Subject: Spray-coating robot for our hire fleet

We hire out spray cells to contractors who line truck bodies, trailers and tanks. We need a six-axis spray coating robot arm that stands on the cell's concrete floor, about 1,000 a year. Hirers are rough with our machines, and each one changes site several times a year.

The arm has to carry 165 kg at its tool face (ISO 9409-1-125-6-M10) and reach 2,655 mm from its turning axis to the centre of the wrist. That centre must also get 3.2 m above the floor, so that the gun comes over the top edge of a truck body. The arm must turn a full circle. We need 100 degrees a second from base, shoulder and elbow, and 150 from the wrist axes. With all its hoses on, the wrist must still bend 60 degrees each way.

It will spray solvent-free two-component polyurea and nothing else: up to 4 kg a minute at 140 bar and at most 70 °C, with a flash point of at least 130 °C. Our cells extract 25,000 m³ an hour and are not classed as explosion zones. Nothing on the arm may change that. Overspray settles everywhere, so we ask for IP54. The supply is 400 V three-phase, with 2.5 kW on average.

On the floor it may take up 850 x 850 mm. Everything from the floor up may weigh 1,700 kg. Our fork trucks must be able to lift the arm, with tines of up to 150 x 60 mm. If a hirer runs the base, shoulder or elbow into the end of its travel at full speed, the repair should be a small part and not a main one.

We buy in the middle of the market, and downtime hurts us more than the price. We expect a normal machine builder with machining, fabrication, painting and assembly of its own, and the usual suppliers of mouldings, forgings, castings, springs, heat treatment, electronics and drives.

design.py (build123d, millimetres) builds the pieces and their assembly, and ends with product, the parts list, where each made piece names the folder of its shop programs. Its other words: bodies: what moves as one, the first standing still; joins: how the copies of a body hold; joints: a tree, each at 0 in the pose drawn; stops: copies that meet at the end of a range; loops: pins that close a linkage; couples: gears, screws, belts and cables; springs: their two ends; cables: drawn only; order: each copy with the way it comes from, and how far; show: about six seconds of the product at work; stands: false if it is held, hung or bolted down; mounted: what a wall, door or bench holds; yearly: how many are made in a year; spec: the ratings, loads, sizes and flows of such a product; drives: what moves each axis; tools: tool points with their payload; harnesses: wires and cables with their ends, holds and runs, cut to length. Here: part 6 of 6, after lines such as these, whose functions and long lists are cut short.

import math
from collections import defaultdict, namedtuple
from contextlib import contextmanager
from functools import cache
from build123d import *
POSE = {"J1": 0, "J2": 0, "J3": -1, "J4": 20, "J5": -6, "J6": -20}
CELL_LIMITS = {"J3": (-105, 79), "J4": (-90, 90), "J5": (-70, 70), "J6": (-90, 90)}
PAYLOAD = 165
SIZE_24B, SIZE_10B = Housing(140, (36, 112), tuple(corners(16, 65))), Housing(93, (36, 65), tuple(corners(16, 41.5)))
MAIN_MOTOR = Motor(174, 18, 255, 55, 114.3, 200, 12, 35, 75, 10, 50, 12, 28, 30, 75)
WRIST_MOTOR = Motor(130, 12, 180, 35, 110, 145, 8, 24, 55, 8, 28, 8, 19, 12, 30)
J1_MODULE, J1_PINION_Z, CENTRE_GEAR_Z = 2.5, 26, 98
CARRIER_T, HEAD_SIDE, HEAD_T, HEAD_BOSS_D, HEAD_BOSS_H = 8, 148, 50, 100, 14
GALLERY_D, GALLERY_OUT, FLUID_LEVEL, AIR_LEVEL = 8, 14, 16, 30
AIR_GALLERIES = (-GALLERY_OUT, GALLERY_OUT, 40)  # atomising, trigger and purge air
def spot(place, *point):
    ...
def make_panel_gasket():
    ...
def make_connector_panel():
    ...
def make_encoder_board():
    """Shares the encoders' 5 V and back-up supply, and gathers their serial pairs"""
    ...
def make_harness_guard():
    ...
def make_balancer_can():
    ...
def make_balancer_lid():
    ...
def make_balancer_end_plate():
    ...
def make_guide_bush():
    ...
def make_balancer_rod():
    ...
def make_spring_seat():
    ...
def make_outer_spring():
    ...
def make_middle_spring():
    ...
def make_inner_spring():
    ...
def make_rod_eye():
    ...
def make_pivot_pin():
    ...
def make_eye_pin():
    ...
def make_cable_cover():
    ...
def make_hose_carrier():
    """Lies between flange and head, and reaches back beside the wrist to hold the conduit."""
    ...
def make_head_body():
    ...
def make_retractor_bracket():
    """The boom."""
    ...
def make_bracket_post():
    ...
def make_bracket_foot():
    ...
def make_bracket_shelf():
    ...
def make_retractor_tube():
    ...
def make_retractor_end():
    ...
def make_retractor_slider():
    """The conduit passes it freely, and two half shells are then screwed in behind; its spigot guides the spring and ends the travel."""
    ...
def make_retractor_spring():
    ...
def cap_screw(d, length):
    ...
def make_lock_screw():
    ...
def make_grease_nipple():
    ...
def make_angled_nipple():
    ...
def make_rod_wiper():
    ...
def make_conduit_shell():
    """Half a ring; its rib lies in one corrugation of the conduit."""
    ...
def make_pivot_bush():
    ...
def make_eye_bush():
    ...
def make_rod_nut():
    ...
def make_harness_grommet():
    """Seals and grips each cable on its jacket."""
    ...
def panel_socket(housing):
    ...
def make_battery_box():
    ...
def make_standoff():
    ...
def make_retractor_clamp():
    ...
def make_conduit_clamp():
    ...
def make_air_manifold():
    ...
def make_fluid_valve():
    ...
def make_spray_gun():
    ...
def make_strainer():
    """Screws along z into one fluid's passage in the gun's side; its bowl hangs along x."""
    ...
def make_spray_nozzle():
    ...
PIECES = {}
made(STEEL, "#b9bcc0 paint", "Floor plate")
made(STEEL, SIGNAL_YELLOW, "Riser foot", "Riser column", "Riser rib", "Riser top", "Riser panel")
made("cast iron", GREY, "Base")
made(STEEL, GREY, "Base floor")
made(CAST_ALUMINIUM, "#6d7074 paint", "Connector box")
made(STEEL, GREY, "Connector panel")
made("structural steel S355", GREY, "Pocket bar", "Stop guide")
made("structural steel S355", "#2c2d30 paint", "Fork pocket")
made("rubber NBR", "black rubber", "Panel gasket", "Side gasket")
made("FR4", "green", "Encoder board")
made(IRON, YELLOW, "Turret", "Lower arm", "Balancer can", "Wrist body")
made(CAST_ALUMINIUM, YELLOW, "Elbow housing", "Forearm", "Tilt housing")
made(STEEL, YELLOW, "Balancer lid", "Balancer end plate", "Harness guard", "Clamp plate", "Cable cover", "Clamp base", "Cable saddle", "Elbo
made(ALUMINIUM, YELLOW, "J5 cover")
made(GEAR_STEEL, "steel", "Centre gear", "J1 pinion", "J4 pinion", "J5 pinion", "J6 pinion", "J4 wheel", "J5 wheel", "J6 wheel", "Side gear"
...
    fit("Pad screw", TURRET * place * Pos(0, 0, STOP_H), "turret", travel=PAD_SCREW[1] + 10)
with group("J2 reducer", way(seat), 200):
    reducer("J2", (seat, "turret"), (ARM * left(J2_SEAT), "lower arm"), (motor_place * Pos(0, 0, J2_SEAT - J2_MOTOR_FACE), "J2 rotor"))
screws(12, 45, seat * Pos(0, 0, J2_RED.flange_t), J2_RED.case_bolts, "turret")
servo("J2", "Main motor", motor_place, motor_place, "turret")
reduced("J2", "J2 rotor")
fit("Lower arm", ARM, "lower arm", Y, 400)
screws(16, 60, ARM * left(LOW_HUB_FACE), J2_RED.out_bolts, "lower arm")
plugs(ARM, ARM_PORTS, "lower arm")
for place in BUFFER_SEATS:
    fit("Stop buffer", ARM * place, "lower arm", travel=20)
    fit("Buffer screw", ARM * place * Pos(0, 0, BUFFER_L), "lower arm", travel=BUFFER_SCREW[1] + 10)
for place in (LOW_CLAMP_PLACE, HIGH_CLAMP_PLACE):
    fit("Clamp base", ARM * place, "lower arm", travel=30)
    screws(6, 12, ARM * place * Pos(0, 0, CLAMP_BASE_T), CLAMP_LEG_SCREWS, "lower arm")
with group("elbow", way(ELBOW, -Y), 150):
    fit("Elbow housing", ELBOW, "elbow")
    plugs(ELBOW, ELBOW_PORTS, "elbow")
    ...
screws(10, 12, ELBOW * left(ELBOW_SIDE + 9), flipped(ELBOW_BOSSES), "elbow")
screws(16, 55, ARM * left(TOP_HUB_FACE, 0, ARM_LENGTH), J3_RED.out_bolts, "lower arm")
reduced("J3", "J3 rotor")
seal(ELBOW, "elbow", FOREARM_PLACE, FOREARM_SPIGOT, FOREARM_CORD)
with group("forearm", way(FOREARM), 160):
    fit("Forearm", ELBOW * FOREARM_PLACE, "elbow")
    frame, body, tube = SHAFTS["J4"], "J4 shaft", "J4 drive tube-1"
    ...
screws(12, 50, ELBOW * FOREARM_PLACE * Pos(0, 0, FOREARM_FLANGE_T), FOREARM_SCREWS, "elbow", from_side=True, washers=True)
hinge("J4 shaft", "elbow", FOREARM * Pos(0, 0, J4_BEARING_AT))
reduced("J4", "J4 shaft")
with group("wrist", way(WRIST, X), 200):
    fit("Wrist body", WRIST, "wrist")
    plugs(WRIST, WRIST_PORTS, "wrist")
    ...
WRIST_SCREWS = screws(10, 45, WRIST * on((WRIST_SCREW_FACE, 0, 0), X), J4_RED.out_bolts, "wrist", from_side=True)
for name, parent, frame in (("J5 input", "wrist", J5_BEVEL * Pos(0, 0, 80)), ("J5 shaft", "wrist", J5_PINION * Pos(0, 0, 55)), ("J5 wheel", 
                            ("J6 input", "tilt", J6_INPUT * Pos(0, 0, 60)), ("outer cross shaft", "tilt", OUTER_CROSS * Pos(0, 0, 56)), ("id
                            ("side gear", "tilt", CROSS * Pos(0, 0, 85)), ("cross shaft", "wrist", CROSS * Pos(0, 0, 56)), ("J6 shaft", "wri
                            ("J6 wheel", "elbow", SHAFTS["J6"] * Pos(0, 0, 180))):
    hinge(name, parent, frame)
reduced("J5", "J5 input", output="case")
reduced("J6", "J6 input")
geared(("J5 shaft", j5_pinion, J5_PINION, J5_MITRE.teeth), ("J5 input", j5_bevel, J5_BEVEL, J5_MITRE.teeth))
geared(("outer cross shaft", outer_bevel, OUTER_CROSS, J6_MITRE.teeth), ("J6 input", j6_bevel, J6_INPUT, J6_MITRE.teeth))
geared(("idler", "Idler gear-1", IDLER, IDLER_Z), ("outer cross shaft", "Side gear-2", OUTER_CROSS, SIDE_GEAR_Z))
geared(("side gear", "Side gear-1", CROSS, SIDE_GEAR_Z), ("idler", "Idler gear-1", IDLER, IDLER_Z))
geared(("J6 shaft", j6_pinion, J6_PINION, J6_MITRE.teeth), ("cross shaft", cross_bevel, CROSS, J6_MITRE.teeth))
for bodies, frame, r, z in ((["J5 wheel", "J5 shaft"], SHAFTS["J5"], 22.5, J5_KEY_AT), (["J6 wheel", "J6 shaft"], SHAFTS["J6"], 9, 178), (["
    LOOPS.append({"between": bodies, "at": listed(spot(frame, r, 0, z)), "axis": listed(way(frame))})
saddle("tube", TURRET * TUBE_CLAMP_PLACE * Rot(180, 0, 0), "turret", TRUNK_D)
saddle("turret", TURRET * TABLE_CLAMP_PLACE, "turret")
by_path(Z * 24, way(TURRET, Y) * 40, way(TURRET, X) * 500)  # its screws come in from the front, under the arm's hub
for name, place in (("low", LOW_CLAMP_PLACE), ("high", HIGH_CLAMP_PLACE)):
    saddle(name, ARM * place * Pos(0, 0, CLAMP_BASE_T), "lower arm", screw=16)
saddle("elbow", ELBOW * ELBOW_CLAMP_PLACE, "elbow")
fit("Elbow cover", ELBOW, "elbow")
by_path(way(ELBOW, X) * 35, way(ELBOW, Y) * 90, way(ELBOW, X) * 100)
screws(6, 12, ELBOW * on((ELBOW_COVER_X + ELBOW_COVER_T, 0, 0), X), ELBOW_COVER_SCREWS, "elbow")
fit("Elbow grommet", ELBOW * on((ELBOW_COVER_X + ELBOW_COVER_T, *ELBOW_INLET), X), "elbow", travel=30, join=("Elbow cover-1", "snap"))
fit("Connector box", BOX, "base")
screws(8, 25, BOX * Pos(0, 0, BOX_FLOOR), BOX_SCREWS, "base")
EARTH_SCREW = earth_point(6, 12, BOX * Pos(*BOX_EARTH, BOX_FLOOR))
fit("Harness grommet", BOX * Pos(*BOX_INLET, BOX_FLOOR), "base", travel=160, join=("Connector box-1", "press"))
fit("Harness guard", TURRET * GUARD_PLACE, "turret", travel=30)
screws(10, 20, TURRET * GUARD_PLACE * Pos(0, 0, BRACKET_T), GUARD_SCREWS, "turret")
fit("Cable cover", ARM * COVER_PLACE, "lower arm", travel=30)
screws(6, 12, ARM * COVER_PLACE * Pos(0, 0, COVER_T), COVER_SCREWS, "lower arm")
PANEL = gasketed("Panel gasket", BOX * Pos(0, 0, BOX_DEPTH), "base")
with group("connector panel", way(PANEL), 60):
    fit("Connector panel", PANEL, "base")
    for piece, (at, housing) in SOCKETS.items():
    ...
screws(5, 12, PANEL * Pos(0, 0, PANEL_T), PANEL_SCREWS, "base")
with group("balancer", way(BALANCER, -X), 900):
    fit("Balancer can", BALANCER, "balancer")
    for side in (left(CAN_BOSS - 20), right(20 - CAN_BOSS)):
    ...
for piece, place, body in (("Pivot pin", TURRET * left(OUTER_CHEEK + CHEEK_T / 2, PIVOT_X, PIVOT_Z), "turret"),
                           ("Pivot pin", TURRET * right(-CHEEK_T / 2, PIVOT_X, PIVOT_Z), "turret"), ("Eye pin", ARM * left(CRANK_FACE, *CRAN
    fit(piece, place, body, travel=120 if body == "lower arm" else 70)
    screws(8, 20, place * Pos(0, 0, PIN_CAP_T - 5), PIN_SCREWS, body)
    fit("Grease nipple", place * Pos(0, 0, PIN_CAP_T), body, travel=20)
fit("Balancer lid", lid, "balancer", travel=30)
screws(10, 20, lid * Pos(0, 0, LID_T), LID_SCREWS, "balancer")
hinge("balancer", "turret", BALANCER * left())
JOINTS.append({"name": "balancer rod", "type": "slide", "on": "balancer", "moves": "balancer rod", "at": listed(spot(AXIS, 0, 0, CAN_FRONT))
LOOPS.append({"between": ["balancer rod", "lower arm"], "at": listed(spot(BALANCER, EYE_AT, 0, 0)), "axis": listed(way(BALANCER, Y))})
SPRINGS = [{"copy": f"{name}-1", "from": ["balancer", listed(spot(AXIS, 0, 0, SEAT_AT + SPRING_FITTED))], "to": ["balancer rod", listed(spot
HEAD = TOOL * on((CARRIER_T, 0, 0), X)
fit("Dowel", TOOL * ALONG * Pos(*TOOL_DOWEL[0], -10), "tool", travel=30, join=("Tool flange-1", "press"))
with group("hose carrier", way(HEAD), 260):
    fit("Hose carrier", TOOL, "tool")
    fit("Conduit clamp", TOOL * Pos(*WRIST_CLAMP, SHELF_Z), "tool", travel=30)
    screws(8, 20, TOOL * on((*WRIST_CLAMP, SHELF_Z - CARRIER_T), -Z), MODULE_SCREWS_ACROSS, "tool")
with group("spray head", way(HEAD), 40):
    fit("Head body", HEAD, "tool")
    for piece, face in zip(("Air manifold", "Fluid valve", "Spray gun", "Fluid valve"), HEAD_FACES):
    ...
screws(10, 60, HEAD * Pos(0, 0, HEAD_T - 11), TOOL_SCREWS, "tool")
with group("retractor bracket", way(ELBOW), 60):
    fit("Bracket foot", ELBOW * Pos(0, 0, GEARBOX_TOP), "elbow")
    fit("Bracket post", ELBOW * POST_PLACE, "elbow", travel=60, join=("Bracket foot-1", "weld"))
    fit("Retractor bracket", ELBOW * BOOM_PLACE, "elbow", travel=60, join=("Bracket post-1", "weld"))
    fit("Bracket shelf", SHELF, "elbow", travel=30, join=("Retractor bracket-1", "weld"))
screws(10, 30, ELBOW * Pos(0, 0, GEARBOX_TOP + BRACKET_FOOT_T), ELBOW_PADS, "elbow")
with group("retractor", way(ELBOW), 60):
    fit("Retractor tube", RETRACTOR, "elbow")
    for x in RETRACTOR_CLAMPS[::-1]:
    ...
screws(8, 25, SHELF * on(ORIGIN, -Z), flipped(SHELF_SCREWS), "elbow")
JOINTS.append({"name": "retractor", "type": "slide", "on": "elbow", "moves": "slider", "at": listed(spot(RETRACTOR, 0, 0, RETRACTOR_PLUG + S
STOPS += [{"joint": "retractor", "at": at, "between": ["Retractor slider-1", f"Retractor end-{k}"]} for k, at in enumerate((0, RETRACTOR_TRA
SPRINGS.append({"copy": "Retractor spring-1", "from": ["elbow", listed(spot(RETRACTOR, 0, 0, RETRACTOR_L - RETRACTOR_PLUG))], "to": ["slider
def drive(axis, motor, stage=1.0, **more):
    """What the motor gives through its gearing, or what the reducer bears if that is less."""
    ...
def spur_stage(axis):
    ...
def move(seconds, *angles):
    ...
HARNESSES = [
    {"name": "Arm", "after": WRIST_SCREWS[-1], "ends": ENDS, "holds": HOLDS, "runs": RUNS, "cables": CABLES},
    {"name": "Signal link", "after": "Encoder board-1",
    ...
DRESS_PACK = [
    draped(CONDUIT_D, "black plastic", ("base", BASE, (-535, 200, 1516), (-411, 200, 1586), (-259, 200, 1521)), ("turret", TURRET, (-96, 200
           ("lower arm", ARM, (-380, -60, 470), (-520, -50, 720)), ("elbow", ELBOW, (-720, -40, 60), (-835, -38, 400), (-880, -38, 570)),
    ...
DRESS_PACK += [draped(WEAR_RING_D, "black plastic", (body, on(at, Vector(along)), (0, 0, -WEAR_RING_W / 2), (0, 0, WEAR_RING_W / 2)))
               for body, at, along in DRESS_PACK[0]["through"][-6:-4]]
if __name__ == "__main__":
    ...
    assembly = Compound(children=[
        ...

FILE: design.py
        PLACES["Earth screw M6x12"][0] * cap_screw(6, 12),  # Earth screw M6x12-1
        PLACES["Harness grommet"][0] * make_harness_grommet(),  # Harness grommet-1
        PLACES["Harness guard"][0] * make_harness_guard(),  # Harness guard-1
        PLACES["Cable cover"][0] * make_cable_cover(),  # Cable cover-1
        PLACES["Panel gasket"][0] * make_panel_gasket(),  # Panel gasket-1
        PLACES["Connector panel"][0] * make_connector_panel(),  # Connector panel-1
        PLACES["Panel socket"][0] * panel_socket(SIZE_24B),  # Panel socket-1
        PLACES["Signal socket"][0] * panel_socket(SIZE_10B),  # Signal socket-1
        PLACES["Battery box"][0] * make_battery_box(),  # Battery box-1
        *[place * make_standoff() for place in PLACES["Standoff"]],  # Standoff
        PLACES["Encoder board"][0] * make_encoder_board(),  # Encoder board-1
        PLACES["Balancer can"][0] * make_balancer_can(),  # Balancer can-1
        *[place * make_pivot_bush() for place in PLACES["Pivot bush"]],  # Pivot bush
        PLACES["Balancer end plate"][0] * make_balancer_end_plate(),  # Balancer end plate-1
        PLACES["Guide bush"][0] * make_guide_bush(),  # Guide bush-1
        PLACES["Angled nipple"][0] * make_angled_nipple(),  # Angled nipple-1
        PLACES["Rod wiper"][0] * make_rod_wiper(),  # Rod wiper-1
        PLACES["Balancer rod"][0] * make_balancer_rod(),  # Balancer rod-1
        PLACES["Rod eye"][0] * make_rod_eye(),  # Rod eye-1
        *[place * make_lock_screw() for place in PLACES["Lock screw"]],  # Lock screw
        PLACES["Eye bush"][0] * make_eye_bush(),  # Eye bush-1
        PLACES["Inner spring"][0] * make_inner_spring(),  # Inner spring-1
        PLACES["Middle spring"][0] * make_middle_spring(),  # Middle spring-1
        PLACES["Outer spring"][0] * make_outer_spring(),  # Outer spring-1
        PLACES["Spring seat"][0] * make_spring_seat(),  # Spring seat-1
        PLACES["Rod nut"][0] * make_rod_nut(),  # Rod nut-1
        *[place * make_grease_nipple() for place in PLACES["Grease nipple"]],  # Grease nipple
        *[place * make_pivot_pin() for place in PLACES["Pivot pin"]],  # Pivot pin
        PLACES["Eye pin"][0] * make_eye_pin(),  # Eye pin-1
        PLACES["Balancer lid"][0] * make_balancer_lid(),  # Balancer lid-1
        PLACES["Hose carrier"][0] * make_hose_carrier(),  # Hose carrier-1
        PLACES["Conduit clamp"][0] * make_conduit_clamp(),  # Conduit clamp-1
        PLACES["Head body"][0] * make_head_body(),  # Head body-1
        PLACES["Air manifold"][0] * make_air_manifold(),  # Air manifold-1
        *[place * make_fluid_valve() for place in PLACES["Fluid valve"]],  # Fluid valve
        PLACES["Spray gun"][0] * make_spray_gun(),  # Spray gun-1
        PLACES["Spray nozzle"][0] * make_spray_nozzle(),  # Spray nozzle-1
        *[place * make_strainer() for place in PLACES["Strainer"]],  # Strainer
        PLACES["Retractor bracket"][0] * make_retractor_bracket(),  # Retractor bracket-1
        PLACES["Bracket post"][0] * make_bracket_post(),  # Bracket post-1
        PLACES["Bracket foot"][0] * make_bracket_foot(),  # Bracket foot-1
        PLACES["Bracket shelf"][0] * make_bracket_shelf(),  # Bracket shelf-1
        PLACES["Retractor tube"][0] * make_retractor_tube(),  # Retractor tube-1
        *[place * make_retractor_clamp() for place in PLACES["Retractor clamp"]],  # Retractor clamp
        *[place * make_retractor_end() for place in PLACES["Retractor end"]],  # Retractor end
        PLACES["Retractor slider"][0] * make_retractor_slider(),  # Retractor slider-1
        *[place * make_conduit_shell() for place in PLACES["Conduit shell"]],  # Conduit shell
        PLACES["Retractor spring"][0] * make_retractor_spring(),  # Retractor spring-1
        *[place * cap_screw(3, 6) for place in PLACES["Screw M3x6"]],  # Screw M3x6
        *[place * cap_screw(4, 8) for place in PLACES["Screw M4x8"]],  # Screw M4x8
        *[place * cap_screw(5, 12) for place in PLACES["Screw M5x12"]],  # Screw M5x12
        *[place * cap_screw(5, 25) for place in PLACES["Screw M5x25"]],  # Screw M5x25
        *[place * cap_screw(6, 8) for place in PLACES["Screw M6x8"]],  # Screw M6x8
        *[place * cap_screw(6, 12) for place in PLACES["Screw M6x12"]],  # Screw M6x12
        *[place * cap_screw(6, 16) for place in PLACES["Screw M6x16"]],  # Screw M6x16
        *[place * cap_screw(6, 20) for place in PLACES["Screw M6x20"]],  # Screw M6x20
        *[place * cap_screw(8, 12) for place in PLACES["Screw M8x12"]],  # Screw M8x12
        *[place * cap_screw(8, 16) for place in PLACES["Screw M8x16"]],  # Screw M8x16
        *[place * cap_screw(8, 20) for place in PLACES["Screw M8x20"]],  # Screw M8x20
        *[place * cap_screw(8, 25) for place in PLACES["Screw M8x25"]],  # Screw M8x25
        *[place * cap_screw(8, 30) for place in PLACES["Screw M8x30"]],  # Screw M8x30
        *[place * cap_screw(8, 45) for place in PLACES["Screw M8x45"]],  # Screw M8x45
        *[place * cap_screw(10, 12) for place in PLACES["Screw M10x12"]],  # Screw M10x12
        *[place * cap_screw(10, 20) for place in PLACES["Screw M10x20"]],  # Screw M10x20
        *[place * cap_screw(10, 25) for place in PLACES["Screw M10x25"]],  # Screw M10x25
        *[place * cap_screw(10, 30) for place in PLACES["Screw M10x30"]],  # Screw M10x30
        *[place * cap_screw(10, 40) for place in PLACES["Screw M10x40"]],  # Screw M10x40
        *[place * cap_screw(10, 45) for place in PLACES["Screw M10x45"]],  # Screw M10x45
        *[place * cap_screw(10, 60) for place in PLACES["Screw M10x60"]],  # Screw M10x60
        *[place * cap_screw(12, 35) for place in PLACES["Screw M12x35"]],  # Screw M12x35
        *[place * cap_screw(12, 45) for place in PLACES["Screw M12x45"]],  # Screw M12x45
        *[place * cap_screw(12, 50) for place in PLACES["Screw M12x50"]],  # Screw M12x50
        *[place * cap_screw(12, 70) for place in PLACES["Screw M12x70"]],  # Screw M12x70
        *[place * cap_screw(16, 50) for place in PLACES["Screw M16x50"]],  # Screw M16x50
        *[place * cap_screw(16, 55) for place in PLACES["Screw M16x55"]],  # Screw M16x55
        *[place * cap_screw(16, 60) for place in PLACES["Screw M16x60"]],  # Screw M16x60
        *[place * cap_screw(20, 55) for place in PLACES["Screw M20x55"]],  # Screw M20x55
        *[place * cap_screw(20, 75) for place in PLACES["Screw M20x75"]],  # Screw M20x75
    ])


def gallery(fluid, bar, inlet, outlet):
    return {"of": fluid, "bar": bar, "in": listed(spot(HEAD, *inlet)), "out": listed(spot(HEAD, *outlet)), "bore": GALLERY_D - 2}


MOUTH = HEAD_SIDE / 2 - 2
FLOWS = [gallery(fluid, 140, (s * MOUTH, 0, FLUID_LEVEL), (s * GALLERY_OUT, -MOUTH, FLUID_LEVEL)) for fluid, s in (("resin", 1), ("hardener", -1))]

FLOWS += [gallery("air", 6, (x, MOUTH, AIR_LEVEL), (x, -MOUTH, AIR_LEVEL)) for x in AIR_GALLERIES]
# Motors, brakes, encoders and plugs are those of a plain industrial arm, so the head takes nothing that gives off a flammable vapour.
# The cell's controller gives trigger air only while its extraction is proven, which keeps the mist under a quarter of its explosion limit
COATING = {"material": "solvent-free two-component polyurea only", "least_flash_point_c": 130, "most_c": 70, "most_kg_a_minute": 4, "least_extraction_m3_h": 25000,
           "cleaning": "by purge air; the gun is taken off and washed outside the cell",
           "explosion_protection": "none: not for flammable coatings, thinners or flushing solvents, nor for a hazardous zone (0, 1, 2; Class I)"}

product = {
    "name": "Six-axis polyurea spray coating robot",
    "yearly": 1000,
    "pieces": PIECES,
    "bodies": dict(BODIES),
    "joins": JOINS,
    "joints": JOINTS,
    "stops": STOPS,
    "loops": LOOPS,
    "couples": COUPLES,
    "springs": SPRINGS,
    # The J6 motor turns with J4 as well as with J5
    "drives": [drive("J1", MAIN_MOTOR, CENTRE_GEAR_Z / J1_PINION_Z), drive("J2", MAIN_MOTOR), drive("J3", MAIN_MOTOR), drive("J4", WRIST_MOTOR, spur_stage("J4")),
               drive("J5", WRIST_MOTOR, spur_stage("J5"), **{"with": "J4"}), drive("J6", WRIST_MOTOR, spur_stage("J6"), **{"with": "J5"})],
    "tools": [{"on": "Tool flange-1", "at": listed(TOOL.position), "payload_kg": PAYLOAD}],
    "harnesses": HARNESSES,
    "cables": DRESS_PACK,
    "order": ORDER[0],
    "show": [move(1.6, -40, 42, -15, 0, -27, -25), move(1.6, 40, 42, -15, 0, -27, 25), move(1.0, 40, 8, 28, 0, -36, 25),
             move(1.6, -40, 8, 28, 0, -36, -25), move(1.3, -15, -28, -5, -30, 35, 30), move(1.0, *POSE.values())],
    "stands": False,
    "mounted": ["Floor plate-1"],
    "spec": {"grams": 1544000, "volts": 400, "watts": 2500, "ip": 54, "mates": [["Tool flange-1", "PCD 125"]], "flows": FLOWS, "cell_limits": CELL_LIMITS, "coating": COATING},
}
